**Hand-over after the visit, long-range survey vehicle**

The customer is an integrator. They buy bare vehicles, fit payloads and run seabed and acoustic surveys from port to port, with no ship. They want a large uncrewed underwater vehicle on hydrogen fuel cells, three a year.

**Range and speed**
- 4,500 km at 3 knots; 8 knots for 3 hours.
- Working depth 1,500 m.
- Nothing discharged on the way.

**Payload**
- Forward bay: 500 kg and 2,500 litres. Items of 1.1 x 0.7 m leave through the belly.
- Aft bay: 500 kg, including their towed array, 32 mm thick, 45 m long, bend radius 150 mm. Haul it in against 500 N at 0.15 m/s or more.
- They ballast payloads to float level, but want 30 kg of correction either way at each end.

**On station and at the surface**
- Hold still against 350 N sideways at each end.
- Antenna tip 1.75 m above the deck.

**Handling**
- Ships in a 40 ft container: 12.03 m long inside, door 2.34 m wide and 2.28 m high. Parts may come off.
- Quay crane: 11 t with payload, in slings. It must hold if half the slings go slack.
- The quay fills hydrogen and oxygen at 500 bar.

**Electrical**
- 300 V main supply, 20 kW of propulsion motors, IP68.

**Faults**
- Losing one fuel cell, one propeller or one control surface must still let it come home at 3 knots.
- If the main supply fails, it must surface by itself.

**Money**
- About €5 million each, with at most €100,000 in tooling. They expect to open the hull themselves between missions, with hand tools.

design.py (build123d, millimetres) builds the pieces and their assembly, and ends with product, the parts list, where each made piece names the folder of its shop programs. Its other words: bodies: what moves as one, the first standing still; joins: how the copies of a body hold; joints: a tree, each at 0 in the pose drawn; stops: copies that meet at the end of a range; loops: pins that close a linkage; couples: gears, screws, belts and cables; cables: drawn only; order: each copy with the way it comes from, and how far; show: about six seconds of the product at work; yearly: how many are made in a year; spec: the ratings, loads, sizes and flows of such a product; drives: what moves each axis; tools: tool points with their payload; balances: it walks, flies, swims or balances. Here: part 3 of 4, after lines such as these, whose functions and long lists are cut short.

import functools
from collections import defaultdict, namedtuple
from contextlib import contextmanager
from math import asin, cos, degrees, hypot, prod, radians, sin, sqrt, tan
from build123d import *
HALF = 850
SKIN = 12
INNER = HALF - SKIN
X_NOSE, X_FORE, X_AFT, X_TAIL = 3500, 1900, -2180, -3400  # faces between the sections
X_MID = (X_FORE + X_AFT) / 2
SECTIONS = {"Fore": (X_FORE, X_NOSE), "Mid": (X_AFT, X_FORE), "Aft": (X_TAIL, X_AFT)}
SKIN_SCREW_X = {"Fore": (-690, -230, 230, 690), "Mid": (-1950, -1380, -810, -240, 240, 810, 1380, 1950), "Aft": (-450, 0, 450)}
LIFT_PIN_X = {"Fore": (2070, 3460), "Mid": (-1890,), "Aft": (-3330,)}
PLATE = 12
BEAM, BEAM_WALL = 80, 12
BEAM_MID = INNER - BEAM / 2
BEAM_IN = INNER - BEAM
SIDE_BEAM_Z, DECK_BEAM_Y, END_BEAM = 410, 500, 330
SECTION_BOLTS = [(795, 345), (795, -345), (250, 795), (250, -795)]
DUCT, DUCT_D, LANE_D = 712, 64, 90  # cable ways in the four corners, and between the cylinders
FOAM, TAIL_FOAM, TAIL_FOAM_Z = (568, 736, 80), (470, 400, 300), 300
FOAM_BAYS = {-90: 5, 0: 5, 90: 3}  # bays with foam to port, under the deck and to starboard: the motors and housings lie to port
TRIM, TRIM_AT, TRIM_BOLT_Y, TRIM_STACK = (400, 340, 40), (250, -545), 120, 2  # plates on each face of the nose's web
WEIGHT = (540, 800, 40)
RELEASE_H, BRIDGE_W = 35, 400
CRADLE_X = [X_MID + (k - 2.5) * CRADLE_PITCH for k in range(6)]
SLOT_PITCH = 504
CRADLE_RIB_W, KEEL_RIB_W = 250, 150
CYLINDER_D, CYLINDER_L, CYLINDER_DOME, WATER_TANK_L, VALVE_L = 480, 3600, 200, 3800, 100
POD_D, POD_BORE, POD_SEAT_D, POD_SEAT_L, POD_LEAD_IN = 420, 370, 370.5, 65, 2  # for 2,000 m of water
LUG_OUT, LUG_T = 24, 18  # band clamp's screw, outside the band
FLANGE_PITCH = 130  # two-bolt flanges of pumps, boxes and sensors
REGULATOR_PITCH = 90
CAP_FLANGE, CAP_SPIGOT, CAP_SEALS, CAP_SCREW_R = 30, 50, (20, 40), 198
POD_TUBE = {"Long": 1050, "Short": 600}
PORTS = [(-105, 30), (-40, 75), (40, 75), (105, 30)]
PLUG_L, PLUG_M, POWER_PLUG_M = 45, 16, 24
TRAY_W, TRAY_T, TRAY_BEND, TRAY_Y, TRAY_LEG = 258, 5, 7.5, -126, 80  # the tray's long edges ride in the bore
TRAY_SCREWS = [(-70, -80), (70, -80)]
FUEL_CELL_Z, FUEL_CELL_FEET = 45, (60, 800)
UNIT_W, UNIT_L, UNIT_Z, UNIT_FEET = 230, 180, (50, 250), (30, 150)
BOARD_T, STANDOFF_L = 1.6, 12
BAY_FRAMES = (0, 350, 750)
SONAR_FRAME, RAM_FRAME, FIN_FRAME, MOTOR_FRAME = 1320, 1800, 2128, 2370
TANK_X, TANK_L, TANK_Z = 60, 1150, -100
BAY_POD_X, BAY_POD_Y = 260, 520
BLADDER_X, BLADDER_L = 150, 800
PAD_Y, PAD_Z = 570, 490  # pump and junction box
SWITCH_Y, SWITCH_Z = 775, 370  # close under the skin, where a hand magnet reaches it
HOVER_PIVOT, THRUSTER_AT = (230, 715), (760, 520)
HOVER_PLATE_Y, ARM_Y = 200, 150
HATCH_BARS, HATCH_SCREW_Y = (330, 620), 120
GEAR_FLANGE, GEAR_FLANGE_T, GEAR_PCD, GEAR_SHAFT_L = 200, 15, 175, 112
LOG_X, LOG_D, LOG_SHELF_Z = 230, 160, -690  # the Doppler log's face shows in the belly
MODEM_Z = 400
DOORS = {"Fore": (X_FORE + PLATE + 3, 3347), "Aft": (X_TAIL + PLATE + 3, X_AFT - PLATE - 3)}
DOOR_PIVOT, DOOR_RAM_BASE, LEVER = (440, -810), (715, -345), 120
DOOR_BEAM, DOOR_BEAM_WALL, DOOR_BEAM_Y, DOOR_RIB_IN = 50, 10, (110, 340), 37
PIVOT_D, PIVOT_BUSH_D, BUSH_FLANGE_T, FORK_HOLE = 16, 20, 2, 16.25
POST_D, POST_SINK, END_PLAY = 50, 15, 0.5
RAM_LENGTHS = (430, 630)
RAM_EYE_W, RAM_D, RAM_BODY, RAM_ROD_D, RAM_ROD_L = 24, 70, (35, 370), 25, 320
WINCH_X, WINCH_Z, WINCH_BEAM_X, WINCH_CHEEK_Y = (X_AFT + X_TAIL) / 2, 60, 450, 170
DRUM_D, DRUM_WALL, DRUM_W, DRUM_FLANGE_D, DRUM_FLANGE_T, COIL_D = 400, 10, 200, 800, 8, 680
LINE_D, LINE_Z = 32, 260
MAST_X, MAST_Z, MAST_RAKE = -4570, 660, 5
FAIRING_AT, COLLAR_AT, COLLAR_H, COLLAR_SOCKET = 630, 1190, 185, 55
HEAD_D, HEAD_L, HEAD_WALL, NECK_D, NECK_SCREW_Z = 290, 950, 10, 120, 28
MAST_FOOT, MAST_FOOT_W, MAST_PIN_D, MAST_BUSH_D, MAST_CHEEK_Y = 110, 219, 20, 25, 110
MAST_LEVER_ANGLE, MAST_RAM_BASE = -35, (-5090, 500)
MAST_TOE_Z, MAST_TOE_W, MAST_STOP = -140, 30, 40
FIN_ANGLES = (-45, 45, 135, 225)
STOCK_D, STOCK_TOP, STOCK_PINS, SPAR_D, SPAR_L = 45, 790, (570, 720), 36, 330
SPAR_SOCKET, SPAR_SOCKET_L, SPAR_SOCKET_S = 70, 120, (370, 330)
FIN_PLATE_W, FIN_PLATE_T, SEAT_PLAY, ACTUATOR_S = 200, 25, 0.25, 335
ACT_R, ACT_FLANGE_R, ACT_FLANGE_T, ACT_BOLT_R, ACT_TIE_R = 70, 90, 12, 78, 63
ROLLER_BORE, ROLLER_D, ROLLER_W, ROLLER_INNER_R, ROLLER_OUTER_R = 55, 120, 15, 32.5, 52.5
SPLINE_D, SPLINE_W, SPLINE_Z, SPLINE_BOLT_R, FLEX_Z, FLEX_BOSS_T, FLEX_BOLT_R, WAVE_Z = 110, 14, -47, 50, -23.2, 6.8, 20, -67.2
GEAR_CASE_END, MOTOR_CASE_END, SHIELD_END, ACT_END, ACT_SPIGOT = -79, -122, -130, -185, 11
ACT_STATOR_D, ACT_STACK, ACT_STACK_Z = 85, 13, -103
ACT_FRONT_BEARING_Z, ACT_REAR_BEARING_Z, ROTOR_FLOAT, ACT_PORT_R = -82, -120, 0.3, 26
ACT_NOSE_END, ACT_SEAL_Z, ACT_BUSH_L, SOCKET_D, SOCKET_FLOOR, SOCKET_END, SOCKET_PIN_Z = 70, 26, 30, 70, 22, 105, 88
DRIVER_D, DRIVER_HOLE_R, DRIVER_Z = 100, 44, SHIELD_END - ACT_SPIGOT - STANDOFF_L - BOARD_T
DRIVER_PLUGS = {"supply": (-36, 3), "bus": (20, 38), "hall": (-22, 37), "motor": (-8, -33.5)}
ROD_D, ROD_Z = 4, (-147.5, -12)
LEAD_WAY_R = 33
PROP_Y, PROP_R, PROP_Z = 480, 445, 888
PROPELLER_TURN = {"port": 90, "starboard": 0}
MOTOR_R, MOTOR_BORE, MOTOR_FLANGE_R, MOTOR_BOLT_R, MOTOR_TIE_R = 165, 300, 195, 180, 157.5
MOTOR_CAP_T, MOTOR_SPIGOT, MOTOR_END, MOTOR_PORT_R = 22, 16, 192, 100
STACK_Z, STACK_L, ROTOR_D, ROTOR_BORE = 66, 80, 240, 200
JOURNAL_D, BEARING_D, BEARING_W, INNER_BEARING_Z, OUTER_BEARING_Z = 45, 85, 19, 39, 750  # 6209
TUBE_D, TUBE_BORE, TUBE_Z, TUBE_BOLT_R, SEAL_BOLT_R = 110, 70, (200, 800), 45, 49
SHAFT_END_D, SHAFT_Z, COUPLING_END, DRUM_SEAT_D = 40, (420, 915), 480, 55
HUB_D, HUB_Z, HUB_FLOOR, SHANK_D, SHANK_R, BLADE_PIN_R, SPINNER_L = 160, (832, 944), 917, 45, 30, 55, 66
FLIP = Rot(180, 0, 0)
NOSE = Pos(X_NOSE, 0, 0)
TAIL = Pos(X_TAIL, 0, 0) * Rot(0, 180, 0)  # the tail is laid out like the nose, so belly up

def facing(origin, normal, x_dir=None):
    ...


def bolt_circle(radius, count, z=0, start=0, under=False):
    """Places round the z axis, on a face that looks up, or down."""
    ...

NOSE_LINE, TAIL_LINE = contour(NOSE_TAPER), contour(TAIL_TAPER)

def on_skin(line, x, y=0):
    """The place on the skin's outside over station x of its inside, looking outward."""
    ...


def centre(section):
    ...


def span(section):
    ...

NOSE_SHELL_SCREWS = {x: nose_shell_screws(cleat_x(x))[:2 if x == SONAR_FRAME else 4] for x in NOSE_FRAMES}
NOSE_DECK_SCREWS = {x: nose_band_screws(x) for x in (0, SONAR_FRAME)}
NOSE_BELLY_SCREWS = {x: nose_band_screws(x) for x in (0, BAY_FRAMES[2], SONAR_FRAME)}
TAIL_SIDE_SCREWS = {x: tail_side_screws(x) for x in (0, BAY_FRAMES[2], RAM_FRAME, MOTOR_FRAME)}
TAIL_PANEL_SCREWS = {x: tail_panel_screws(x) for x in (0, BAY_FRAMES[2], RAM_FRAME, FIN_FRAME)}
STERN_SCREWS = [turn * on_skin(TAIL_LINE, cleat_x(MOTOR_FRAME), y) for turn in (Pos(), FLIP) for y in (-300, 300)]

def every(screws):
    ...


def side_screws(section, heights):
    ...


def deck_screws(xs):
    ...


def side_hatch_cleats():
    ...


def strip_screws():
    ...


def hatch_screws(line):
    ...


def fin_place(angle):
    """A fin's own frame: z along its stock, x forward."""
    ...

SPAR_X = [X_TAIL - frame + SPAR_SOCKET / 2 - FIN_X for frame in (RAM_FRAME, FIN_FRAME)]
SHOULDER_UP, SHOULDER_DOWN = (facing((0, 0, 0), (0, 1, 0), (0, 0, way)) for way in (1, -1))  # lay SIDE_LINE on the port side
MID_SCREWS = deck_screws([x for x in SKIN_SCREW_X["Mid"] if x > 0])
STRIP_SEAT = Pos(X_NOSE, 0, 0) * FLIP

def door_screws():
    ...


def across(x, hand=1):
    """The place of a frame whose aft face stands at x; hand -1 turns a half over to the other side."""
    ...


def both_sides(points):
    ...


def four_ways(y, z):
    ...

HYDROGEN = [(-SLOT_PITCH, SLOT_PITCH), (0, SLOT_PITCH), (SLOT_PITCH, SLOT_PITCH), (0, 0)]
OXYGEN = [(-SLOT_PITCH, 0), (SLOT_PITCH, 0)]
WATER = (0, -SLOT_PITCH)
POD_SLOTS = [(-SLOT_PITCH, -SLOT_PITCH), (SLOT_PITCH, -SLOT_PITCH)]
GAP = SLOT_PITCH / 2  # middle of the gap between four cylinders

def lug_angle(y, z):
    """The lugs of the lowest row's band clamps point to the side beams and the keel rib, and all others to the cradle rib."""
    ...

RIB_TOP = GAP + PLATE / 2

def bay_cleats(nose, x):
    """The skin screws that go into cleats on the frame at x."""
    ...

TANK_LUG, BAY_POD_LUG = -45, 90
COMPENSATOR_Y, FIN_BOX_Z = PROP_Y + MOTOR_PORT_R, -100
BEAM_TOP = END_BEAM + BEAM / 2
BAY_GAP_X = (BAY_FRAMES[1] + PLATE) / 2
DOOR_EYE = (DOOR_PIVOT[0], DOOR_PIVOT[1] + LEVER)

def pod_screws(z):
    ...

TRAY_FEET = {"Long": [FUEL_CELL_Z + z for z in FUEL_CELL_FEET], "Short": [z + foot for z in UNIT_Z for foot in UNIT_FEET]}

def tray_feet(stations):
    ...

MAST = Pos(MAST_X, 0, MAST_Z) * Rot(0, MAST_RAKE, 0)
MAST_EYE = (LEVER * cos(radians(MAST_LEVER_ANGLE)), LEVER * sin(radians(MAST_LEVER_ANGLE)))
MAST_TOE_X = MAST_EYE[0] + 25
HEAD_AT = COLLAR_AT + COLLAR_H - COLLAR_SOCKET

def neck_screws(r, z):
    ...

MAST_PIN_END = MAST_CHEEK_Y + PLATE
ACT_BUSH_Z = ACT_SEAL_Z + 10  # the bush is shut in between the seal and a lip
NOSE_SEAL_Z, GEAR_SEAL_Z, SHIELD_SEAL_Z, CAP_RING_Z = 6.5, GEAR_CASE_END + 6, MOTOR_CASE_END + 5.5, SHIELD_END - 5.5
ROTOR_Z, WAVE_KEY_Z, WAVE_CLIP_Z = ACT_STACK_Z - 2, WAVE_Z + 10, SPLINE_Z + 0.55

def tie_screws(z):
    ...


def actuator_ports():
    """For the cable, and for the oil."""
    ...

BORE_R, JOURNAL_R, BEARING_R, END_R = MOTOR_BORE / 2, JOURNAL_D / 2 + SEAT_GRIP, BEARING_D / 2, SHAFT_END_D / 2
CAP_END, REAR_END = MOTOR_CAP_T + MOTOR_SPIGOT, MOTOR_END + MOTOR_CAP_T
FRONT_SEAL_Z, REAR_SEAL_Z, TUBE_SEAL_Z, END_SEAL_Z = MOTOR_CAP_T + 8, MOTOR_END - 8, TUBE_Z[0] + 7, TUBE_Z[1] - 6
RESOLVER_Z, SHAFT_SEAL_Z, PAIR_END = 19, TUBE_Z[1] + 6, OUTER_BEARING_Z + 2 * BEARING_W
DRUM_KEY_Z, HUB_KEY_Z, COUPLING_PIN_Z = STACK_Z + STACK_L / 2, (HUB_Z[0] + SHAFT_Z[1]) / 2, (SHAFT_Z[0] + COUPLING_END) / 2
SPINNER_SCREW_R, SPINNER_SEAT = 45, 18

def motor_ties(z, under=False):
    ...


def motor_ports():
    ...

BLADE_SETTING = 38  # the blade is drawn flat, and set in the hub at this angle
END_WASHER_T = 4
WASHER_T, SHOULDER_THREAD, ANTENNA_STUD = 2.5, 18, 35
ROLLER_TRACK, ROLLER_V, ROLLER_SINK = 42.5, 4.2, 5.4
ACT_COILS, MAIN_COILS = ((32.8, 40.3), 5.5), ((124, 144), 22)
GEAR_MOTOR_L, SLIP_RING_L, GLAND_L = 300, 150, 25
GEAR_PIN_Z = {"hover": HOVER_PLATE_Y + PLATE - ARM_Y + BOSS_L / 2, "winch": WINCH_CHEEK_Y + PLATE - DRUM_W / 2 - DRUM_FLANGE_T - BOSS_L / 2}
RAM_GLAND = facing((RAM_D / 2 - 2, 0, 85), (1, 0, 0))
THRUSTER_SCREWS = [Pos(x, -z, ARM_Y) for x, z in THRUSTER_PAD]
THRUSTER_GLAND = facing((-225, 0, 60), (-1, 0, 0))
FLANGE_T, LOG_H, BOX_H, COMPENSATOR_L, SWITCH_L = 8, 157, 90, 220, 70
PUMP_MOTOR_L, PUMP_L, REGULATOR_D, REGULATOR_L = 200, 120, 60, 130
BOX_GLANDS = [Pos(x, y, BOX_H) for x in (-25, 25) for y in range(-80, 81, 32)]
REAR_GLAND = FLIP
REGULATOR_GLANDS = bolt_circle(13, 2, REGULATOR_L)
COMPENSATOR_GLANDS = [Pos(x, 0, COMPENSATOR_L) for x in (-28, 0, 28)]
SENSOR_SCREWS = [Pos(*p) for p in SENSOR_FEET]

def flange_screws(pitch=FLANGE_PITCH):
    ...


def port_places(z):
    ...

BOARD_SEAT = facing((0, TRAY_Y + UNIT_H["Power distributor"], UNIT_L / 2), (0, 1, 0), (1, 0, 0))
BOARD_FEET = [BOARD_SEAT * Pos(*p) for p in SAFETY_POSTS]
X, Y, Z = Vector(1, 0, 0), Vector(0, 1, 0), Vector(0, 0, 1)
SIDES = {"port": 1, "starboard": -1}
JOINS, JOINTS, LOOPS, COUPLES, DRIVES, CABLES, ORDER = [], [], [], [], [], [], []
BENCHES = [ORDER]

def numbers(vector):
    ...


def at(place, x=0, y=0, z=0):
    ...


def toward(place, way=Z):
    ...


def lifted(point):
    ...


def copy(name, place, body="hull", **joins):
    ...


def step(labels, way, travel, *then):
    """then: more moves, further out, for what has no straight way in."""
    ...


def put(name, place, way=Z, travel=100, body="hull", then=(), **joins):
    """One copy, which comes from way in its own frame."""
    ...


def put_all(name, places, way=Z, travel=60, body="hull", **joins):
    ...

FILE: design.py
def screw(size, frame, places, body="hull"):
    return put_all(f"Screw {size}", [frame * place for place in places], travel=int(size.split("x")[1]) + 5, body=body)


def skin_screws(frame, places, body="hull"):
    return put_all("Skin screw", [frame * place for place in places], travel=30, body=body)


def wrap(name, place, how="opened", body="hull", **joins):
    label = copy(name, place, body, **joins)
    BENCHES[-1].append({"put": [label], "in_place": how})
    return label


def pin(length, place, host, body="hull", then=()):
    return put(f"Spring pin 13x{length}", place, Z, 85, body, then, press=host)


def bearing(number, place, body, way, shaft):
    step([copy(f"Bearing {number} outer ring", place), copy(f"Bearing {number} inner ring", place, body, press=shaft)], toward(place, way), 200)


@contextmanager
def bench(name, way, travel):
    """What is put inside is built aside, and then comes in as one."""
    BENCHES.append([])
    yield
    ORDER.append({"group": name, "steps": BENCHES.pop()})
    step(["@" + name], way, travel)


def hinge(name, on, place, way=Z, **more):
    JOINTS.append({"name": name, "type": "hinge", "on": on, "moves": name, "at": lifted(at(place)), "axis": numbers(toward(place, way)), **more})


def drive(joint, by, rated, peak, speed, brake=False):
    DRIVES.append({"joint": joint, "by": list(by), "rated": rated, "peak": peak, "speed": speed, "brake": brake})


def cable(d, *stops, finish="black rubber", radius=None):
    """Straight runs between stops, with bends of four diameters. A stop is a point, or a body and a point."""
    bodies, points = zip(*(stop if isinstance(stop, tuple) else ("hull", stop) for stop in stops))
    runs = [b - a for a, b in zip(points, points[1:])]
    through = [(bodies[0], points[0], runs[0])]
    for k, (before, after) in enumerate(zip(runs, runs[1:]), 1):
        room = min(before.length * (0.95 if k == 1 else 0.48), after.length * (0.95 if k == len(runs) - 1 else 0.48))
        reach = min((radius or 4 * d) * tan(radians(before.get_angle(after)) / 2), room)
        bend = [(points[k] - before.normalized() * reach, before), (points[k] + after.normalized() * reach, after)]
        through += [(bodies[k], *end) for end in (bend if reach > 1 else bend[:1])]
    through.append((bodies[-1], points[-1], runs[-1]))
    CABLES.append({"d": d, "finish": finish, "through": [[body, lifted(point), numbers(way.normalized())] for body, point, way in through]})


def lead_out(place, length, reach):
    """The end of a gland or plug, and a point straight out from it."""
    return at(place, z=length), at(place, z=length + reach)


def upright(y):
    """A plate drawn in x and z, its port face at y."""
    return Pos(0, y, 0) * Rot(90, 0, 0)


def side_of(place):
    return 1 if at(place).Y >= 0 else -1


def weld_cleats(frame, screws, halves):
    for place in screws:
        put("Cleat", frame * place * Pos(0, 0, -SKIN), travel=60, weld=halves[side_of(frame * place)])


def band(d, place, angle, *way_in):
    """A band clamp, its lug screwed to the frame under place. It comes in between the side beams, and is drawn tight once its vessel has slid through."""
    seat = place * Rot(0, 0, angle)
    parts = ((f"Band clamp {d}", seat), ("Screw M12x30", seat * Pos(d / 2 + LUG_OUT, 0, LUG_T)))
    return [put(name, where, travel=60, then=way_in or (Z * -at(where).Z, Y * side_of(place) * 1200)) for name, where in parts][0]


def line_holes(kind, halves, x, points, frame=Pos()):
    """Cut strips of rubber, laid round the holes of the frame at x and glued."""
    for y, z in points:
        wrap(f"{kind} liner", frame * lengthwise(x, y, z), glue=sorted({halves[x][side] for side in (1, -1) if side * y >= 0}))


def flange_on(name, place, pitch=FLANGE_PITCH, travel=40):
    label = put(name, place, travel=travel)
    screw("M8x20", place, flange_screws(pitch))
    return label


# ---------------------------------------------------------------- pressure housings

def lay_pod(name, place, size, clamp, travel, units, unions=0):
    """A tube between two caps; the units ride on a tray on the ported cap. Gives its ports."""
    length, tray = POD_TUBE[size], place * Pos(0, 0, CAP_SPIGOT)
    kind, ports = "Fuel cell" if size == "Long" else "Electronics", [place * port for port in port_places(-CAP_FLANGE)]
    with bench(name, toward(place, -Z), travel):
        put("Ported cap", place)
        for z in CAP_SEALS:
            put("O-ring 362x5", place * Pos(0, 0, z))
        put_all("Gas union", ports[:unions], travel=30)
        put_all("Power connector", ports[unions:], travel=30)
        put(f"{kind} tray", tray)
        screw("M8x20", tray, [Pos(*p, TRAY_T) for p in TRAY_SCREWS])
        for unit, z in units:
            put(unit, tray * Pos(0, 0, z), Y, 300)
            if unit == "Power distributor":
                seat = tray * Pos(0, 0, z)
                put_all("Standoff", [seat * foot for foot in BOARD_FEET], travel=20)
                put("Safety board", seat * BOARD_SEAT * Pos(0, 0, STANDOFF_L), travel=40)
                screw("M3x6", seat, [foot * Pos(0, 0, STANDOFF_L + BOARD_T) for foot in BOARD_FEET])
        screw("M8x20", tray, tray_feet(TRAY_FEET[size]))
        put(f"{kind} tube", place, travel=length + 50, clamp=clamp)
        lid = place * Pos(0, 0, length) * FLIP
        with bench(name + " lid", toward(place), 80):
            put("Blank cap", lid)
            for z in CAP_SEALS:
                put("O-ring 362x5", lid * Pos(0, 0, z))
        for cap in (place, lid):
            screw("M8x45", cap, pod_screws(-CAP_FLANGE))
    for x, y in PORTS:
        cable(10, at(place, x, y, POWER_PLUG_M - CAP_FLANGE), at(tray, x, y, units[0][1]))
    return ports


# ---------------------------------------------------------------- energy section

def beam_place(section, y, z):
    """A lengthwise beam with its screw holes outward."""
    turn = (0 if y > 0 else 180) if abs(y) == BEAM_MID else (90 if z > 0 else -90)
    return Pos(centre(section), y, z) * Rot(turn, 0, 0)


def lay_cage(section, frames):
    """Half frames welded to the beams. Gives the halves of each frame, and the beams."""
    rows = [(BEAM_MID, -SIDE_BEAM_Z), (BEAM_MID, SIDE_BEAM_Z), (DECK_BEAM_Y, BEAM_MID)] + [(DECK_BEAM_Y, -BEAM_MID)] * (section == "Mid")
    halves, beams = {x: {} for x, _ in frames}, {}
    beams[1, -SIDE_BEAM_Z] = put(f"{section} beam", beam_place(section, *rows[0]))
    for side in (1, -1):
        for x, name in frames:
            halves[x][side] = put(name, across(x, side), X * -side, 900, weld=beams[1, -SIDE_BEAM_Z] if side > 0 else halves[x][1])
        for y, z in rows[side > 0:]:
            name = f"{section} lifting beam" if z == SIDE_BEAM_Z else f"{section} beam"
            beams[side, z] = put(name, beam_place(section, side * y, z), Y, 120, weld=[pair[side] for pair in halves.values()])
    return halves, beams


def line_ducts(halves, lower):
    """The upper port duct of every frame, and the lower ducts that have cables: {frame: sides}."""
    for x in halves:
        line_holes("Duct", halves, x, [(DUCT, DUCT), *((side * DUCT, -DUCT) for side in lower.get(x, ()))])


def lay_lifting_pins(section, beams):
    for side in (1, -1):
        for x in LIFT_PIN_X[section]:
            put("Lifting pin", facing((x, side * INNER, SIDE_BEAM_Z), Y * side, Z))
            pin(80, Pos(x, side * BEAM_MID, SIDE_BEAM_Z), beams[side, SIDE_BEAM_Z])


def lengthwise(x, y, z):
    return facing((x, y, z), X, Y)


VALVE_X = X_MID - CYLINDER_L / 2 - VALVE_L
FUEL_CELL_X, BATTERY_X = X_MID - 1720, (X_MID - 450, X_MID + 710)
BRIDGE = Pos(X_MID, 0, WEIGHT[2] + RELEASE_H - HALF)
REGULATORS = {side: lengthwise(X_AFT + PLATE, side * GAP, GAP) for side in (1, -1)}


def weld_cradle_ribs(cradle, beams):
    x = CRADLE_X[0] - CRADLE_RIB_W / 2
    rib = put("Cradle rib", Pos(x, 0, RIB_TOP), Y, 2 * HALF, weld=cradle.values())
    for side in (1, -1):
        put("Rib gusset", Pos(x, 0, RIB_TOP) * upright(side * BEAM_IN + (side > 0) * PLATE), Z * -side, 300, weld=[rib, cradle[side], beams[side, SIDE_BEAM_Z]])
    put("Keel rib", Pos(CRADLE_X[0] - KEEL_RIB_W / 2, 0, -BEAM_IN), -Z, 120, weld=[*cradle.values(), *(beams[side, -BEAM_MID] for side in (1, -1))])


def lay_energy_section():
    halves, beams = lay_cage("Mid", [(x, "Cradle half") for x in (X_AFT, *CRADLE_X, X_FORE - PLATE)])
    put("Release bridge", BRIDGE, -Z, 120, weld=[beams[side, -BEAM_MID] for side in (1, -1)])
    weld_cradle_ribs(halves[CRADLE_X[0]], beams)
    lay_lifting_pins("Mid", beams)
    line_ducts(halves, {X_AFT: [1]})
    for k, x in enumerate(CRADLE_X):  # each cylinder lies in two cradles, and passes the others with room to spare
        line_holes("Cylinder", halves, x, [WATER, *OXYGEN, *HYDROGEN] if k in (0, 5) else [])
        line_holes("Housing", halves, x, POD_SLOTS)
        line_holes("Lane", halves, x, both_sides([(GAP, -GAP)]) if k < 4 else [])
    magnet = put("Release magnet", BRIDGE, -Z)
    screw("M8x25", BRIDGE * Pos(0, 0, PLATE), SENSOR_SCREWS)
    for side in (1, -1):
        flange_on("Gas regulator", REGULATORS[side], REGULATOR_PITCH)
        for x in CRADLE_X[1::2]:
            flange_on("Anode", lengthwise(x + PLATE, side * GAP, GAP), REGULATOR_PITCH)
    ports = {}
    bands = {slot: [band(POD_D, lengthwise(x + PLATE, *slot), lug_angle(*slot)) for x in CRADLE_X[::2]] for slot in POD_SLOTS}
    bands |= {slot: band(CYLINDER_D, lengthwise(CRADLE_X[0] + PLATE, *slot), lug_angle(*slot)) for slot in (WATER, *OXYGEN, *HYDROGEN)}
    for y, z in POD_SLOTS:
        for x, clamp in zip(BATTERY_X, bands[y, z][1:]):
            put("Battery", lengthwise(x, y, z), travel=X_FORE - x + 100, clamp=clamp)
        ports[y > 0] = lay_pod(f"fuel cell pod {y:+}", lengthwise(FUEL_CELL_X, y, z), "Long", bands[y, z][0], 1500, [("Fuel cell", FUEL_CELL_Z)], unions=3)
    for name, slots in (("Water tank", [WATER]), ("Oxygen cylinder", OXYGEN), ("Hydrogen cylinder", HYDROGEN)):
        for y, z in slots:
            put(name, lengthwise(VALVE_X + VALVE_L, y, z), travel=span("Mid"), clamp=bands[y, z])
    for k, (aft, fore) in enumerate(zip(CRADLE_X, CRADLE_X[1:])):
        for turn in (turn for turn, bays in FOAM_BAYS.items() if k < bays):
            place = Pos((aft + PLATE + fore) / 2, 0, 0) * Rot(turn, 0, 0) * Pos(0, 0, BEAM_MID - 1)
            put("Foam block", place, glue=[halves[x][-1 if turn > 0 else 1] for x in (aft, fore)])
    put("Drop weight", Pos(X_MID, 0, -HALF), -Z, magnet=magnet)
    return ports


# ---------------------------------------------------------------- payload modules

FORK_IN = RAM_EYE_W / 2 + END_PLAY


def fork_pin(eye, pin_way, body):
    """Through both plates of a fork, with a lock nut drawn up to its shoulder."""
    seat = facing(eye, pin_way) * Pos(0, 0, -FORK_IN - PLATE - END_PLAY)
    put("Shoulder screw 16x50", seat, travel=75, body=body)
    put("Washer M12", seat * FLIP, travel=20, body=body)
    put("Lock nut M12", seat * FLIP * Pos(0, 0, WASHER_T), travel=17, body=body)


def lay_ram(kind, name, base, eye, pin_way, gland_side, *way_in):
    """A ram from a pin on the hull toward a pin on the body called name. Gives its two parts and the place of its gland."""
    axis = (eye - base).normalized()
    case, rod = (facing(end, axis, pin_way.cross(axis) * gland_side) for end in (base, eye))
    parts = step([copy(f"{kind} ram case", case, f"{name} ram"), copy(f"{kind} ram rod", rod, f"{name} rod")], *way_in)
    hinge(f"{name} ram", "hull", case, Y)
    length = (eye - base).length
    JOINTS.append({"name": f"{name} rod", "type": "slide", "on": f"{name} ram", "moves": f"{name} rod", "at": lifted(eye), "axis": numbers(axis),
                   "range": [round(RAM_LENGTHS[0] - length, 1), round(RAM_LENGTHS[1] - length, 1)]})
    LOOPS.append({"between": [f"{name} rod", name], "at": lifted(eye), "axis": numbers(pin_way)})
    return parts, case * RAM_GLAND


def door_name(section, side):
    return f"{section.lower()} {'port' if side > 0 else 'starboard'} door"


def weld_door_posts(section, halves):
    (aft, fore), (y, z) = SECTIONS[section], DOOR_PIVOT
    for side in (1, -1):
        put("Hinge post", facing((aft + PLATE, side * y, z), X), weld=halves[aft][side])
        put("Long hinge post" if section == "Fore" else "Hinge post", facing((fore - PLATE, side * y, z), -X), weld=halves[fore - PLATE][side])
        put("Ram post", facing((aft + PLATE, side * DOOR_RAM_BASE[0], DOOR_RAM_BASE[1]), X), weld=halves[aft][side])


def lay_door(section, side):
    name, (aft, fore), (y, z) = door_name(section, side), DOORS[section], DOOR_PIVOT
    leaf = Pos((aft + fore) / 2, 0, 0) * Rot(0, 0, 0 if side > 0 else 180)
    seats = [facing((aft + DOOR_RIB_IN, side * y, z), -X), facing((fore - DOOR_RIB_IN, side * y, z), X)]
    with bench(name, -Z, 300):
        ribs = [put("Door rib", across(aft + DOOR_RIB_IN, side), body=name)]
        beams = [put(f"{section} door beam", leaf * Pos(0, beam_y, DOOR_BEAM / 2 - INNER) * Rot(-90, 0, 0), Y, body=name, weld=ribs) for beam_y in DOOR_BEAM_Y]
        ribs.append(put("Door rib", across(fore - DOOR_RIB_IN - PLATE, side), Z * side, body=name, weld=beams))
        put("Door lug", across(aft + DOOR_RIB_IN + PLATE + 2 * FORK_IN, side), Y, body=name, weld=beams[1])
        for seat, rib in zip(seats, ribs):
            put("Door bush", seat, travel=30, body=name, press=rib)
        put(f"{section} door", leaf, -Z, body=name)
        skin_screws(leaf, door_screws(), name)
    put_all("Shoulder screw 16x30", [seat * Pos(0, 0, BUSH_FLANGE_T + END_PLAY + POST_SINK) * FLIP for seat in seats], travel=55)
    x = aft + DOOR_RIB_IN + PLATE + FORK_IN
    base, eye = (Vector(x, side * y, z) for y, z in (DOOR_RAM_BASE, DOOR_EYE))
    parts, lead = lay_ram("Door", name, base, eye, X, -side, Y * -side, 400, Z * 1700)
    put("Shoulder screw 16x40", facing(base, X) * Pos(0, 0, -FORK_IN - POST_SINK), travel=65)
    fork_pin(eye, X, name)
    hinge(name, "hull", seats[1], Z * side, range=[0, 90])
    drive(name, parts, 200, 220, 5, brake=True)
    return name + " ram", lead


WINCH = facing((WINCH_X, 0, WINCH_Z), Y, X)


def gear_unit(name, use, seat, body, boss, reach=0):
    """A flanged unit on a plate, its shaft pinned in a hub boss. reach: how far its screws are brought in from the side."""
    parts = step([copy(name, seat), copy(f"{name} shaft", seat, body)], toward(seat), 130)
    for place in bolt_circle(GEAR_PCD / 2, 4, GEAR_FLANGE_T):
        put("Screw M10x25", seat * place, travel=30, then=(toward(seat * place, X) * reach,))
    pin(80, seat * facing((0, 0, -GEAR_PIN_Z[use]), X), boss, body)
    return parts


def weld_winch_stand(beams):
    bearers = [put("Winch beam", Pos(WINCH_X + x, 0, -SIDE_BEAM_Z) * Rot(0, 0, 90), weld=[beams[side, -SIDE_BEAM_Z] for side in (1, -1)]) for x in (-WINCH_BEAM_X, WINCH_BEAM_X)]
    for y in (WINCH_CHEEK_Y + PLATE, -WINCH_CHEEK_Y):
        put("Winch cheek", Pos(WINCH_X, y, WINCH_Z) * Rot(90, 0, 0), Y, weld=bearers)


def lay_winch():
    ends, bosses = [WINCH, WINCH * FLIP], []
    with bench("winch drum", Z, 1300):
        barrel = put("Drum barrel", WINCH, body="winch")
        for end in ends:
            flange = put("Drum flange", end * Pos(0, 0, DRUM_W / 2), body="winch", weld=barrel)
            bosses.append(put("Hub boss", end * Pos(0, 0, DRUM_W / 2 + DRUM_FLANGE_T), body="winch", weld=flange))
        wrap("Towed array", WINCH, "wound", "winch")
    seats = [end * Pos(0, 0, WINCH_CHEEK_Y + PLATE) for end in ends]
    parts = gear_unit("Winch gear motor", "winch", seats[0], "winch", bosses[0], 1200)
    gear_unit("Slip ring", "winch", seats[1], "winch", bosses[1], 1200)
    hinge("winch", "hull", WINCH)
    drive("winch", parts, 400, 600, 55, brake=True)  # 0.3 m/s of line
    return seats


def weld_braces(name, section, beams):
    for side in (1, -1):
        put(name, Pos(centre(section), 0, 0) * upright(side * BEAM_IN + (side > 0) * PLATE), Z * -side, 300, weld=[beams[side, z] for z in (-SIDE_BEAM_Z, SIDE_BEAM_Z)])


def lay_module(section):
    (aft, fore), leads = SECTIONS[section], {}
    with bench(f"{section.lower()} module", X if section == "Fore" else -X, 400):
        halves, beams = lay_cage(section, [(aft, "Ring half" if section == "Fore" else "Mast ring half"), (fore - PLATE, "Ring half")])
        weld_door_posts(section, halves)
        if section == "Fore":
            weld_cleats(Pos(), strip_screws(), halves[fore - PLATE])
            weld_braces("Fore module brace", section, beams)
        else:
            for place in (turn * screw for turn in (Pos(), Rot(0, 0, 180)) for screw in side_hatch_cleats()):
                weld_cleats(Pos(centre(section), 0, 0), [place], halves[aft if at(place).X < 0 else fore - PLATE])
            weld_winch_stand(beams)
            weld_braces("Module brace", section, beams)
            leads["winch"] = lay_winch()
        lay_lifting_pins(section, beams)
        line_ducts(halves, {fore - PLATE: [1, -1]} if section == "Fore" else dict.fromkeys(halves, [1]))
    bolt_sections(aft if section == "Fore" else fore, X if section == "Fore" else -X)
    return leads


def bolt_sections(x, way):
    """Heads lie on the side of way."""
    for out in (Y, Z, -Y, -Z):
        points = [Vector(x, y, z) for y, z in both_sides(SECTION_BOLTS) if out.dot(Vector(0, y, z)) > BEAM_IN]
        for name, side, travel in (("Section bolt", way, 50), ("Section nut", -way, 50)):
            step([copy(name, facing(point, side) * Pos(0, 0, PLATE)) for point in points], side, travel, out * 150)


# ---------------------------------------------------------------- nose and tail bays

def on_frame(bay, x, y, z, way=-1, turn=0):
    """A unit's place on the frame at x: way -1 faces the bulkhead."""
    return bay * facing((x + (way > 0) * PLATE, y, z), X * way, Y) * Rot(0, 0, turn)

def weld_bay(bay, name, last_frames):
    """Frames threaded on four beams, with their cleats. Gives the frames, by station and side."""
    nose, length = name == "Nose", last_frames[-1][0] + PLATE
    frames, beams = {}, {1: [], -1: []}
    frames[0] = {1: put(f"{name} bulkhead half", bay * across(0))}
    frames[0][-1] = put(f"{name} bulkhead half", bay * across(0, -1), X, weld=frames[0][1])
    for y, z in four_ways(END_BEAM, END_BEAM):
        beams[1 if y > 0 else -1].append(put(f"{name} beam", bay * Pos(length / 2, y, z), X, weld=frames[0][1 if y > 0 else -1]))
    for x, kind in zip(BAY_FRAMES[1:], ("cradle", "web")):
        frames[x] = {side: put(f"{name} {kind} half", bay * across(x, side), Z * side, length, weld=beams[side]) for side in (1, -1)}
        JOINS.append([*frames[x].values(), "weld"])
    for x, kind in last_frames:
        frames[x] = dict.fromkeys((1, -1), put(kind, bay * across(x), travel=length - x + 50, weld=beams[1] + beams[-1]))
    for side in (1, -1):
        ends = [frames[x][side] for x in BAY_FRAMES[:2]]
        put("Bay web", bay * upright(side * (END_BEAM - BEAM / 2) + (side < 0) * PLATE), Y, 1200, weld=beams[side])
        for level, beam in zip((-1, 1), beams[side]):
            put("Bay brace", bay * Pos(0, 0, level * (BEAM_TOP + PLATE / 2)) * Rot(0 if side > 0 else 180, 0, 0) * Pos(0, 0, -PLATE / 2), Y, 600, weld=[beam, ends[0]])
    put("Hover plate", bay * Pos(0, HOVER_PLATE_Y + PLATE, 0) * Rot(90, 0, 0), Y, 300, weld=[frames[x][1] for x in BAY_FRAMES[:2]])
    for x, halves in frames.items():
        weld_cleats(bay, bay_cleats(nose, x), halves)
    return frames


def lay_hover(bay, name, line):
    arm, (px, pz), (tx, tz) = f"{name.lower()} hover arm", HOVER_PIVOT, THRUSTER_AT
    pivot, thruster = bay * facing((px, 0, pz), Y, X), bay * facing((tx, 0, tz), Y, X)
    spin = f"{name.lower()} hover propeller"
    with bench(arm, toward(bay), 600):
        plate = put(f"{name} hover arm", bay * Pos(0, ARM_Y + PLATE, 0) * Rot(90, 0, 0), body=arm)
        boss = put("Hub boss", pivot * Pos(0, 0, ARM_Y) * FLIP, body=arm, weld=plate)
        put_all("Hatch bar", [bay * on_skin(line, x) * Pos(0, 0, -SKIN) for x in HATCH_BARS], -Y, body=arm, weld=plate)
        parts = step([copy("Hover thruster", thruster, arm), copy("Hover propeller", thruster, spin)], toward(thruster, -Z), 300)
        screw("M10x25", thruster, [place * Pos(0, 0, PLATE) for place in THRUSTER_SCREWS], arm)
    seat = pivot * Pos(0, 0, HOVER_PLATE_Y + PLATE)
    motor = gear_unit("Hover gear motor", "hover", seat, arm, boss)
    hinge(arm, "hull", pivot, -Z, range=[0, 90])
    drive(arm, motor, 400, 600, 10, brake=True)
    hinge(spin, arm, thruster)
    drive(spin, parts, 16, 24, 9000)  # 2.5 kW at 1,500 rpm
    return seat, thruster * THRUSTER_GLAND


def lay_bay_units(bay, name, line, frames, units):
    """Buoyancy engine, electronics pod and hover thruster, with the cables of their junction box. Gives the pod's ports and the box."""
    cradle, low = BAY_FRAMES[1], name.lower()
    along_bay = lambda x, y, z: bay * lengthwise(x, y, z)
    bulkhead = [(DUCT, DUCT), (DUCT, -DUCT), (-DUCT, -DUCT) if name == "Nose" else (PAD_Y, -PAD_Z)]
    web = [(PAD_Y, PAD_Z), (-PAD_Y, -PAD_Z)] + [(PAD_Y, -PAD_Z)] * (name == "Tail")
    for x, ways in zip(BAY_FRAMES, (bulkhead, [(PAD_Y, PAD_Z)], web)):
        line_holes("Duct", frames, x, ways, bay)
    for x in BAY_FRAMES[1:]:
        line_holes("Cylinder", frames, x, [(0, TANK_Z)], bay)
        line_holes("Housing", frames, x, both_sides([(BAY_POD_Y, 0)]), bay)
    motor_seat, thruster_lead = lay_hover(bay, name, line)
    pump, box, switch = on_frame(bay, cradle, -PAD_Y, -PAD_Z), on_frame(bay, cradle, PAD_Y, -PAD_Z), on_frame(bay, cradle, -SWITCH_Y, SWITCH_Z, turn=90)
    parts = step([copy("Pump motor", pump), copy("Pump motor shaft", pump, f"{low} pump")], toward(pump), 60)
    screw("M8x20", pump, flange_screws())
    flange_on("Oil pump", on_frame(bay, cradle, -PAD_Y, -PAD_Z, 1, 90))
    hinge(f"{low} pump", "hull", pump)
    drive(f"{low} pump", parts, 6, 12, 12000)  # 3 L a minute at 200 bar asks 5.3 N m; the shaft's key is left out
    flange_on("Junction box", box)
    flange_on("Stop switch", switch)
    bands = [band(CYLINDER_D, on_frame(bay, cradle, 0, TANK_Z, 1), TANK_LUG, toward(bay, -Z) * 1200)]
    bands += [band(POD_D, on_frame(bay, cradle, y, 0, 1), BAY_POD_LUG) for y in (-BAY_POD_Y, BAY_POD_Y)]
    put("Buoyancy tank", along_bay(TANK_X, 0, TANK_Z), -Z, TANK_L + 200, clamp=bands[0])
    put("Bladder", along_bay(BLADDER_X, -BAY_POD_Y, 0), -Z, BLADDER_L + 200, clamp=bands[1])
    pod = along_bay(BAY_POD_X, BAY_POD_Y, 0) * Rot(0, 0, 0 if name == "Nose" else 180)
    ports = lay_pod(f"{low} pod", pod, "Short", bands[2], 900, list(zip(units, UNIT_Z)))

    p = lambda x, y, z: at(bay, x, y, z)
    outlet = lambda k, x: lead_out(box * BOX_GLANDS[k], GLAND_L, cradle - BOX_H - GLAND_L - x)
    port = 0 if name == "Tail" else 3
    cable(20 if name == "Tail" else 14, *outlet(6, 48), *lead_out(ports[port], PLUG_L, BAY_POD_X - CAP_FLANGE - PLUG_L - 48)[::-1])
    cable(12, *outlet(2, 60), *lead_out(pump, PUMP_MOTOR_L + GLAND_L, 65)[::-1])
    cable(8, *outlet(0, 110), p(30, 400, -410), p(30, -640, -410), p(190, -SWITCH_Y, -410), p(190, -SWITCH_Y, SWITCH_Z), at(switch, z=SWITCH_L + GLAND_L))
    cable(12, *outlet(7, 185), p(185, 680, -400), p(185, 680, 500), *lead_out(motor_seat, GEAR_MOTOR_L + GLAND_L, 680 - HOVER_PLATE_Y - PLATE - GEAR_MOTOR_L - GLAND_L)[::-1])
    arm = f"{low} hover arm"
    cable(12, *outlet(1, 150), p(130, 450, -430), p(130, 450, 450), p(HOVER_PIVOT[0], 60, 450), p(HOVER_PIVOT[0], 60, 640), (arm, p(330, 60, 700)),
          *((arm, end) for end in lead_out(thruster_lead, GLAND_L, 80)[::-1]))
    oil = on_frame(bay, cradle, -PAD_Y, -PAD_Z, 1)
    cable(12, *lead_out(oil, PUMP_L + GLAND_L, 500), p(1060, -BAY_POD_Y, -200), p(1060, -BAY_POD_Y + 30, 0), p(BLADDER_X + BLADDER_L + GLAND_L, -BAY_POD_Y, 0))  # oil hose
    cable(12, p(cradle + PLATE + PUMP_L / 2, -PAD_Y + 49, -PAD_Z), p(cradle + PLATE + PUMP_L / 2, -PAD_Y + 130, -PAD_Z), p(600, -PAD_Y + 10, -PAD_Z + 10), p(900, -PAD_Y + 10, -PAD_Z + 10), p(1120, -450, -200), p(1290, -200, TANK_Z),
          p(1290, 0, TANK_Z), p(TANK_X + TANK_L + GLAND_L, 0, TANK_Z), finish="stainless steel")  # tube 12 x 1.5: the sea would crush a hose to the tank
    return ports, box


def lay_trim_weights():
    """They balance the motors and fins in the tail; plates are added or left out to suit the payload."""
    web, stack = BAY_FRAMES[2], TRIM_STACK * TRIM[2]
    for side in (1, -1):
        y, z = side * TRIM_AT[0], TRIM_AT[1]
        for k in range(TRIM_STACK):
            for way, x in ((-Z, web - (k + 1) * TRIM[2]), (Z, web + PLATE + k * TRIM[2])):
                put("Trim weight", NOSE * lengthwise(x, y, z), way, 30, then=(Z * -500,))
        bolts = [y - TRIM_BOLT_Y, y + TRIM_BOLT_Y]
        put_all("Trim bolt", [NOSE * lengthwise(web + PLATE + stack, bolt, z) for bolt in bolts], travel=210)
        put_all("Section nut", [NOSE * lengthwise(web - stack, bolt, z) * FLIP for bolt in bolts], travel=40)


def lay_nose():
    shelf_place = NOSE * Pos(BAY_GAP_X, 0, LOG_SHELF_Z)
    log, sonar, modem = NOSE * Pos(LOG_X, 0, LOG_SHELF_Z), on_frame(NOSE, SONAR_FRAME, 0, 0, 1, 90), on_frame(NOSE, SONAR_FRAME, 0, MODEM_Z, 1)
    with bench("nose", X, 400):
        frames = weld_bay(NOSE, "Nose", [(SONAR_FRAME, "Sonar frame")])
        put("Log shelf", shelf_place, -Z, 200, weld=[frames[x][side] for x in BAY_FRAMES[:2] for side in (1, -1)])
        put("Doppler log", log, -Z)
        screw("M8x25", log * Pos(0, 0, PLATE), SENSOR_SCREWS)
        flange_on("Sonar", sonar)
        flange_on("Acoustic modem", modem)
        lay_trim_weights()
        ports, box = lay_bay_units(NOSE, "Nose", NOSE_LINE, frames, ("Vehicle computer", "Inertial navigator"))
    bolt_sections(X_NOSE, -X)
    p = lambda x, y, z: at(NOSE, x, y, z)
    for k, (unit, y, z) in enumerate(((sonar, 440, 150), (modem, 400, 440))):
        way = PAD_Y + 12 * (2 * k - 1)
        cable(10, *lead_out(ports[k + 1], PLUG_L, 110), p(75, way, PAD_Z), p(880, way, PAD_Z), p(1080, y, z), *lead_out(unit * REAR_GLAND, GLAND_L, 50)[::-1])
    cable(10, *lead_out(box * BOX_GLANDS[5], GLAND_L, 70), *lead_out(log, GLAND_L, 100)[::-1])
    return box


# ---------------------------------------------------------------- fins

def lay_actuator(name, place):
    """Frameless motor, 160:1 strain wave reducer, crossed roller bearing and absolute encoder, in oil."""
    rotor, up = f"{name} rotor", toward(place)
    z = lambda height: place * Pos(0, 0, height)
    with bench(f"{name} actuator", up, 350):
        put("Gear case", place)
        with bench(f"{name} output", up, 180):
            shaft = put("Output shaft", place, body=name)
            step([copy("Roller outer ring", place), copy("Roller inner ring", place, name)], -up, 60)
            screw("M5x25", place, bolt_circle(ROLLER_INNER_R, 8, -ROLLER_W, under=True), name)
            cup = put("Flexspline", place, -Z, body=name)
            put_all("Reducer screw", [place * p for p in bolt_circle(FLEX_BOLT_R, 8, FLEX_Z - FLEX_BOSS_T, under=True)], travel=25, body=name)
            rod = put("Encoder rod", z(ROD_Z[0]), -Z, body=name, glue=shaft)
        screw("M5x20", place, bolt_circle(ROLLER_OUTER_R, 8, -ROLLER_SINK, 22.5))
        put("Circular spline", place, -Z, 130)
        screw("M5x25", place, bolt_circle(SPLINE_BOLT_R, 12, SPLINE_Z - SPLINE_W, under=True))
        with bench(f"{name} motor", -up, 130):
            case = put("Actuator motor case", place)
            put("O-ring 105x3", z(GEAR_SEAL_Z))
            coils = put("Actuator stator", z(ACT_STACK_Z), -Z, glue=case)
            with bench(rotor, -up, 100):
                spindle = put("Rotor shaft", place, body=rotor)
                magnets = put("Actuator rotor", z(ROTOR_Z), -Z, body=rotor, glue=spindle)
                bearing("6003", z(ACT_FRONT_BEARING_Z), rotor, Z, spindle)
                bearing("6002", z(ACT_REAR_BEARING_Z), rotor, -Z, spindle)
            put("Key 5x5x16", place * facing((0, 4, WAVE_KEY_Z), Y, Z), travel=20, body=rotor, press=spindle)
            wave = put("Wave generator", place, body=rotor)
            wrap("Circlip 14", z(SPLINE_Z), body=rotor)
            with bench(f"{name} shield", -up, 60):
                put("End shield", place)
                put("O-ring 80x3", z(SHIELD_SEAL_Z))
                put("O-ring 105x3", z(CAP_RING_Z), -Z)
                put_all("Standoff", [place * p for p in bolt_circle(DRIVER_HOLE_R, 3, SHIELD_END - ACT_SPIGOT, 90, under=True)], travel=20)
        put("Encoder magnet", z(ROD_Z[0] - 3), -Z, 20, name, glue=rod)
        put("Driver board", z(DRIVER_Z), -Z, 40)
        screw("M3x6", place, bolt_circle(DRIVER_HOLE_R, 3, DRIVER_Z, 90, under=True))
        put("Actuator back cap", place, -Z)
        screw("M6x120", place, tie_screws(ACT_END))
        for kind, port in zip(("Connector", "Tube union"), actuator_ports()):
            put(kind, place * port, travel=30)
        with bench(f"{name} nose", up, 130):
            nose = put("Actuator nose", place)
            put("O-ring 115x3", z(NOSE_SEAL_Z), -Z)
            put("Stock bush", z(ACT_BUSH_Z), -Z, press=nose)
            put("Shaft seal 70", z(ACT_SEAL_Z), -Z, press=nose)
        screw("M6x20", place, bolt_circle(ACT_BOLT_R, 4, 2 * ACT_FLANGE_T))
    screw("M10x45", place, bolt_circle(ACT_BOLT_R, 4, 2 * ACT_FLANGE_T, 45))
    hinge(name, "hull", place, range=[-25, 25])
    hinge(rotor, "hull", place)
    COUPLES.append({"follows": rotor, "drive": name, "ratio": -160, "between": [wave, cup], "unit": True})
    drive(name, (coils, magnets), 155, 430, 15)  # 1.4 N m, or 3.85 at the driver's 10 A, x 160 x 70%; full helm at 8 knots asks about 250
    inlet, top, winding = ACT_END + PLUG_M, DRIVER_Z + BOARD_T, ACT_STACK_Z - ACT_COILS[1]
    for plug in (DRIVER_PLUGS["supply"], DRIVER_PLUGS["bus"]):
        cable(3, at(place, ACT_PORT_R, 0, inlet), at(place, ACT_PORT_R, 0, inlet + 4), at(place, *plug, inlet + 4), at(place, *plug, DRIVER_Z), radius=3)
    cable(3, at(place, 0, -LEAD_WAY_R, top), at(place, 0, -LEAD_WAY_R, winding))
    cable(2, *(at(place, *DRIVER_PLUGS["hall"], top + rise) for rise in (0, 10)), at(place, -2.7, -LEAD_WAY_R, top + 10), at(place, -2.7, -LEAD_WAY_R, winding), radius=3)
    return shaft


FINS = dict(zip(("upper port flap", "upper starboard flap", "lower starboard flap", "lower port flap"), (fin_place(angle) for angle in FIN_ANGLES)))


def inboard(fin):
    """Of a fin's two flanks, the way that leads toward the deck or belly."""
    return Y if toward(fin, Y).Z * toward(fin).Z > 0 else -Y


def lay_fin(name, fin, shaft, sockets):
    way_out = (Y * toward(fin).Y * -280, Z * toward(fin).Z * 800)
    with bench(f"{name} blade", toward(fin), 200):
        stock = put("Flap stock", fin * Pos(0, 0, ACTUATOR_S + SOCKET_FLOOR), body=name)
        put("Flap", fin, travel=350, body=name, glue=stock)
        for s in STOCK_PINS:
            pin(65, fin * facing((0, 0, s), X), stock, name)
    pin(65, fin * facing((0, 0, ACTUATOR_S + SOCKET_PIN_Z), inboard(fin)), shaft, name, way_out)
    spars = put_all("Strake spar", [fin * Pos(x, 0, s) for x, s in zip(SPAR_X, SPAR_SOCKET_S)], Z, 350)
    for x, s, socket in zip(SPAR_X, SPAR_SOCKET_S, sockets):
        pin(65, fin * facing((x, 0, s + SPAR_SOCKET_L / 2), inboard(fin)), socket, then=way_out)
    put("Left hand strake" if toward(fin).Y * toward(fin).Z > 0 else "Right hand strake", fin, travel=350, glue=spars)  # bonded in place; it comes off with its spars


# ---------------------------------------------------------------- propulsion

MOTORS = {side: facing((X_TAIL - MOTOR_FRAME - PLATE, way * PROP_Y, 0), -X, Y * -way) for side, way in SIDES.items()}  # x toward the keel line


def lay_motor(side):
    name, place, aft = f"{side} propeller", MOTORS[side], -X
    z, shaft_place = lambda height: place * Pos(0, 0, height), place * Rot(0, 0, PROPELLER_TURN[side])
    with bench(f"{side} motor", aft, 300):
        cap = put("Motor front cap", place)
        put("O-ring 295x3", z(FRONT_SEAL_Z))
        put("Resolver stator", z(RESOLVER_Z), glue=cap)
        for kind, port in zip(("Power connector", "Tube union"), motor_ports()):
            put(kind, place * port, travel=30)
        with bench(f"{side} rotor", aft, 100):
            shaft = put("Motor shaft", shaft_place, body=name)
            put("Key 16x10x63", shaft_place * facing((0, DRUM_SEAT_D / 2 - 6, DRUM_KEY_Z), Y, Z), travel=20, body=name, press=shaft)
            drum = put("Rotor drum", shaft_place, -Z, 200, name)
            wrap("Circlip 55", z(STACK_Z - 2), body=name)
            magnets = put("Main rotor", z(STACK_Z), -Z, 200, name, glue=drum)
            bearing("6209", z(INNER_BEARING_Z), name, -Z, shaft)
            put("Resolver rotor", z(RESOLVER_Z), -Z, 40, name, glue=shaft)
            tail_shaft = put("Propeller shaft", shaft_place, body=name)
            pin(65, shaft_place * facing((0, 0, COUPLING_PIN_Z), X), shaft, name)
        with bench(f"{side} stator", aft, 950):
            housing = put("Motor housing", place)
            coils = put("Main stator", z(STACK_Z), -Z, 200, glue=housing)
        screw("M8x35", place, motor_ties(0, under=True))
        with bench(f"{side} stern tube", aft, 800):
            put("Stern tube", place)
            put("O-ring 105x3", z(TUBE_SEAL_Z), -Z)
            put("Motor rear cap", place, -Z)
            put("O-ring 295x3", z(REAR_SEAL_Z), -Z)
            screw("M8x40", place, bolt_circle(TUBE_BOLT_R, 6, MOTOR_END - MOTOR_SPIGOT, under=True))
        screw("M8x35", place, motor_ties(REAR_END))
        for height in (OUTER_BEARING_Z, OUTER_BEARING_Z + BEARING_W):
            bearing("6209", z(height), name, Z, tail_shaft)
        wrap("Circlip 45", z(PAIR_END), body=name)
        with bench(f"{side} seal", aft, 150):
            gland_cap = put("Seal cap", place)
            put("O-ring 80x3", z(END_SEAL_Z), -Z)
            for height in (SHAFT_SEAL_Z + 8, SHAFT_SEAL_Z):
                put("Shaft seal 45", z(height), -Z, press=gland_cap)
        screw("M6x25", place, bolt_circle(SEAL_BOLT_R, 6, TUBE_Z[1] + 12))
    screw("M10x35", place, bolt_circle(MOTOR_BOLT_R, 6, MOTOR_CAP_T))
    hinge(name, "hull", place, -Z * SIDES[side])  # positive drives it ahead
    drive(name, (coils, magnets), 225, 450, 1860)  # 8 knots ask 1.1 kN and 185 N m of each, at 310 rpm
    cable(10, at(place, MOTOR_PORT_R, 0, POWER_PLUG_M), at(place, MOTOR_PORT_R, 0, CAP_END + 12), at(place, MAIN_COILS[0][0], 0, STACK_Z - 10))
    return tail_shaft


def lay_propeller(side, shaft):
    name, way = f"{side} propeller", SIDES[side]
    place = MOTORS[side] * Rot(0, 0, PROPELLER_TURN[side])
    put("Key 12x8x63", place * facing((0, END_R - 5, HUB_KEY_Z), Y, Z), travel=20, body=name, press=shaft)
    with bench(name, -X, 150):
        hub = put("Propeller hub", place, body=name)
        for turn in (0, 180):
            put("Right hand blade" if way > 0 else "Left hand blade", place * Rot(0, 0, turn) * facing((0, 0, PROP_Z), X, Y) * Rot(0, 0, way * BLADE_SETTING), body=name)
            pin(80, place * Rot(0, 0, turn) * Pos(BLADE_PIN_R, 0, PROP_Z + 4), hub, name)
    put("Shaft end washer", place * Pos(0, 0, HUB_FLOOR), body=name)
    screw("M12x30", place, [Pos(0, 0, HUB_FLOOR + END_WASHER_T)], name)
    put("Spinner", place, body=name)
    screw("M6x30", place, bolt_circle(SPINNER_SCREW_R, 2, HUB_Z[1] + SPINNER_SEAT, 90), name)


# ---------------------------------------------------------------- mast and tail

FORK_Y = (-FORK_IN, FORK_IN + PLATE)


def lay_mast():
    z = lambda height: MAST * Pos(0, 0, height)
    eye = at(MAST, MAST_EYE[0], 0, MAST_EYE[1])
    base = Vector(MAST_RAM_BASE[0], 0, MAST_RAM_BASE[1])
    parts, lead = lay_ram("Mast", "mast", base, eye, Y, 1, Z, 500)
    fork_pin(base, Y, "hull")
    with bench("mast", toward(MAST), 400):
        foot = put("Mast foot", MAST, body="mast")
        stalk = put("Mast stalk", z(MAST_FOOT / 2), body="mast", weld=foot)
        put_all("Mast lever", [MAST * upright(y) for y in FORK_Y], -Y, body="mast", weld=foot)
        put_all("Mast bush", [MAST * facing((0, way * (MAST_FOOT_W / 2 - BUSH_FLANGE_T), 0), Y * way) for way in (1, -1)], body="mast", press=foot)
        put("Mast fairing", z(FAIRING_AT), travel=700, body="mast", glue=stalk)
        put("Mast collar", z(COLLAR_AT), body="mast", glue=stalk)
        put("Antenna", z(HEAD_AT), body="mast")
        put("Mast head", z(HEAD_AT), travel=HEAD_L, body="mast")
        put_all("Tapping screw", [z(HEAD_AT) * place for place in neck_screws(78, NECK_SCREW_Z)], travel=40, body="mast")
    axle = MAST * facing((0, 0, 0), Y, X)
    hinge_pin = put("Mast pin", axle, travel=260)
    wrap("Circlip 20", axle * Pos(0, 0, -MAST_PIN_END - 1.4), snap=hinge_pin)
    fork_pin(eye, Y, "mast")
    hinge("mast", "hull", axle, range=[0, 90 - MAST_RAKE])
    drive("mast", parts, 600, 700, 5, brake=True)
    return lead


def pipe_oil(side, compensator):
    """One compensator keeps a side's motor and its two flap actuators just above sea pressure."""
    low, middle, high = sorted((compensator * outlet for outlet in COMPENSATOR_GLANDS), key=lambda outlet: at(outlet).Z)
    cable(10, at(middle, z=GLAND_L), at(MOTORS[side] * motor_ports()[1], z=PLUG_L))
    for level, outlet in (("lower", low), ("upper", high)):
        union = FINS[f"{level} {side} flap"] * Pos(0, 0, ACTUATOR_S) * actuator_ports()[1]
        cable(8, *lead_out(outlet, GLAND_L, 90), *lead_out(union, PLUG_L, 60)[::-1])


def lay_tail():
    sockets, plates, cheeks = defaultdict(list), [], []
    with bench("tail", -X, 400):
        frames = weld_bay(TAIL, "Tail", [(RAM_FRAME, "Ram frame"), (FIN_FRAME, "Fin frame")])
        put("Line guide", TAIL, X, weld=frames[FIN_FRAME][1])
        for name, fin in FINS.items():
            plates.append(put("Actuator plate", fin * Pos(0, 0, ACTUATOR_S), -X, weld=frames[FIN_FRAME][1]))
            for x, s, frame in zip(SPAR_X, SPAR_SOCKET_S, (RAM_FRAME, FIN_FRAME)):
                sockets[name].append(put("Spar socket", fin * Pos(x, 0, s), X, weld=frames[frame][1]))
        motor_frame = put("Motor frame", TAIL * across(MOTOR_FRAME), weld=plates)
        weld_cleats(TAIL, bay_cleats(False, MOTOR_FRAME), dict.fromkeys((1, -1), motor_frame))
        put_all("Ram bracket", [upright(y) for y in FORK_Y], X, 100, weld=frames[RAM_FRAME][1])
        for side in (1, -1):
            cheeks.append(put("Mast cheek", upright(side * MAST_CHEEK_Y + (side > 0) * PLATE), Y, 400, weld=[frames[BAY_FRAMES[2]][side], frames[RAM_FRAME][side]]))
        put("Mast stop", MAST * Pos(MAST_TOE_X + MAST_STOP / 2, 0, MAST_TOE_Z), travel=300, weld=cheeks)
        fin_box = on_frame(TAIL, RAM_FRAME, 0, FIN_BOX_Z, 1)
        flange_on("Junction box", fin_box)
        for side, way in SIDES.items():
            compensator = on_frame(TAIL, RAM_FRAME, way * COMPENSATOR_Y, 0, 1, 90)
            flange_on("Compensator", compensator)
            pipe_oil(side, compensator)
        shafts = {side: lay_motor(side) for side in SIDES}
        shafts |= {name: lay_actuator(name, fin * Pos(0, 0, ACTUATOR_S)) for name, fin in FINS.items()}
        ports, box = lay_bay_units(TAIL, "Tail", TAIL_LINE, frames, ("Propulsion inverter", "Power distributor"))
        line_holes("Lane", frames, RAM_FRAME, [(0, LINE_Z)], TAIL)
        for y, z in four_ways(END_BEAM + BEAM / 2 + 1 + TAIL_FOAM[1] / 2, TAIL_FOAM_Z):
            put("Tail foam block", TAIL * Pos(RAM_FRAME - TAIL_FOAM[0] / 2, y, z), Y * y, 500, glue=frames[RAM_FRAME][1])
    bolt_sections(X_TAIL, X)
    return shafts, sockets, ports, box, fin_box


# ---------------------------------------------------------------- skin

def lay_panel(name, place, way, screws, screw_frame=None, body="hull"):
    put(name, place, way, 400, body)
    skin_screws(screw_frame or place, screws, body)


def lay_sides():
    for side, way in SIDES.items():
        turn, hand = Rot(0, 0, 0 if way > 0 else 180), side.capitalize()
        for section in ("Fore", "Mid"):
            lay_panel(f"{hand} {section.lower()} side", Pos(centre(section), 0, 0) * turn, Y, side_screws(section, (-SIDE_BEAM_Z, SIDE_BEAM_Z)))
        aft = Pos(centre("Aft"), 0, 0) * turn
        lay_panel(f"{hand} aft shoulder", aft * SHOULDER_UP, Z, side_screws("Aft", [SIDE_BEAM_Z]), aft)
        lay_panel("Side hatch", aft * SHOULDER_DOWN, Z, side_screws("Aft", [-SIDE_BEAM_Z]) + side_hatch_cleats(), aft)
    for turn in (Pos(), FLIP):
        lay_panel("Nose shell", NOSE * turn, Y, every(NOSE_SHELL_SCREWS))
        lay_panel("Tail shell", TAIL * turn, Y, every(TAIL_SIDE_SCREWS))


def lay_decks():
    lay_panel("Fore deck", Pos(centre("Fore"), 0, 0), Z, deck_screws(SKIN_SCREW_X["Fore"]))
    lay_panel("Belly strip", STRIP_SEAT, Z, strip_screws(), Pos())
    for turn in (Rot(0, 0, 0), Rot(0, 0, 180)):
        lay_panel("Mid deck", Pos(X_MID, 0, 0) * turn, Z, MID_SCREWS)
        lay_panel("Mid belly", Pos(X_MID, 0, 0) * turn * FLIP, Z, MID_SCREWS)
    lay_panel("Aft deck", Pos(centre("Aft"), 0, 0), Z, deck_screws(SKIN_SCREW_X["Aft"]))
    lay_panel("Nose deck", NOSE, X + Z, every(NOSE_DECK_SCREWS))
    lay_panel("Nose belly", NOSE * FLIP, Z, every(NOSE_BELLY_SCREWS))
    lay_panel("Tail deck", TAIL * FLIP, X * 0.3 + Z * 0.1, every(TAIL_PANEL_SCREWS))
    lay_panel("Tail belly", TAIL, Z, every(TAIL_PANEL_SCREWS))
    put("Stern panel", TAIL, X, 700)
    skin_screws(TAIL, STERN_SCREWS)
    lay_panel("Nose hatch", NOSE, Z, hatch_screws(NOSE_LINE), body="nose hover arm")
    lay_panel("Tail hatch", TAIL, Z, hatch_screws(TAIL_LINE), body="tail hover arm")


def lay_vehicle():
    fuel_ports = lay_energy_section()
    lay_module("Fore")
    winch_seats = lay_module("Aft")["winch"]
    nose_box = lay_nose()
    shafts, sockets, tail_ports, tail_box, fin_box = lay_tail()
    door_leads = {(section, side): lay_door(section, side) for section in DOORS for side in (1, -1)}
    mast_lead = lay_mast()
    lay_sides()
    for name, fin in FINS.items():
        lay_fin(name, fin, shafts[name], sockets[name])
    lay_decks()
    for side in SIDES:
        lay_propeller(side, shafts[side])
    pipe_gases(fuel_ports)
    wire_gas_valves(tail_box)
    wire_power(fuel_ports, tail_ports, tail_box)
    wire_modules(nose_box, tail_box, door_leads, winch_seats)
    wire_tail(tail_box, fin_box, mast_lead)


# ---------------------------------------------------------------- gas lines and harness

def pipe_gases(fuel_ports):
    """Hydrogen passes the starboard regulator and oxygen the port one; the water that they make stays aboard."""
    tube = functools.partial(cable, 8, finish="stainless steel")

    def regulator_side(side, x, other):
        middle = Vector(x, side * GAP, GAP)
        return middle + (other - middle).normalized() * (REGULATOR_D / 2 - 1)

    for side, slots, port, inlet_x, outlet_x in ((-1, HYDROGEN, 0, VALVE_X - 40, VALVE_X - 90), (1, OXYGEN, 1, VALVE_X - 65, VALVE_X - 105)):
        for y, z in slots:
            corner = Vector(inlet_x, y, z)
            tube(Vector(VALVE_X, y, z), corner, regulator_side(side, inlet_x, corner))
        for ports in fuel_ports.values():
            end = at(ports[port], z=PLUG_L)
            corner = Vector(outlet_x, end.Y, end.Z)
            tube(end, corner, regulator_side(side, outlet_x, corner))
    for ports in fuel_ports.values():
        end, x = at(ports[2], z=PLUG_L), VALVE_X + VALVE_L / 3
        corner, valve = Vector(x, end.Y, end.Z), Vector(x, *WATER)
        tube(end, corner, valve + (corner - valve).normalized() * 30)


def wire_gas_valves(tail_box):
    """The regulators' shut-off valves share one lead, which loops from port to starboard."""
    (outer, inner), far = (lead_out(REGULATORS[1] * outlet, GLAND_L, 50) for outlet in REGULATOR_GLANDS), lead_out(REGULATORS[-1] * REGULATOR_GLANDS[0], GLAND_L, 50)
    x, way = outer[1].X, DUCT - 13
    cable(8, *lead_out(tail_box * BOX_GLANDS[5], GLAND_L, 135), at(TAIL, 100, way, -way), Vector(x, way, way), Vector(x, 430, 640), *outer[::-1])
    cable(8, *inner, *far[::-1])


def battery_lead(x, side, port):
    return lead_out(lengthwise(x, side * SLOT_PITCH, -SLOT_PITCH) * port_places(0)[port], GLAND_L, 100)
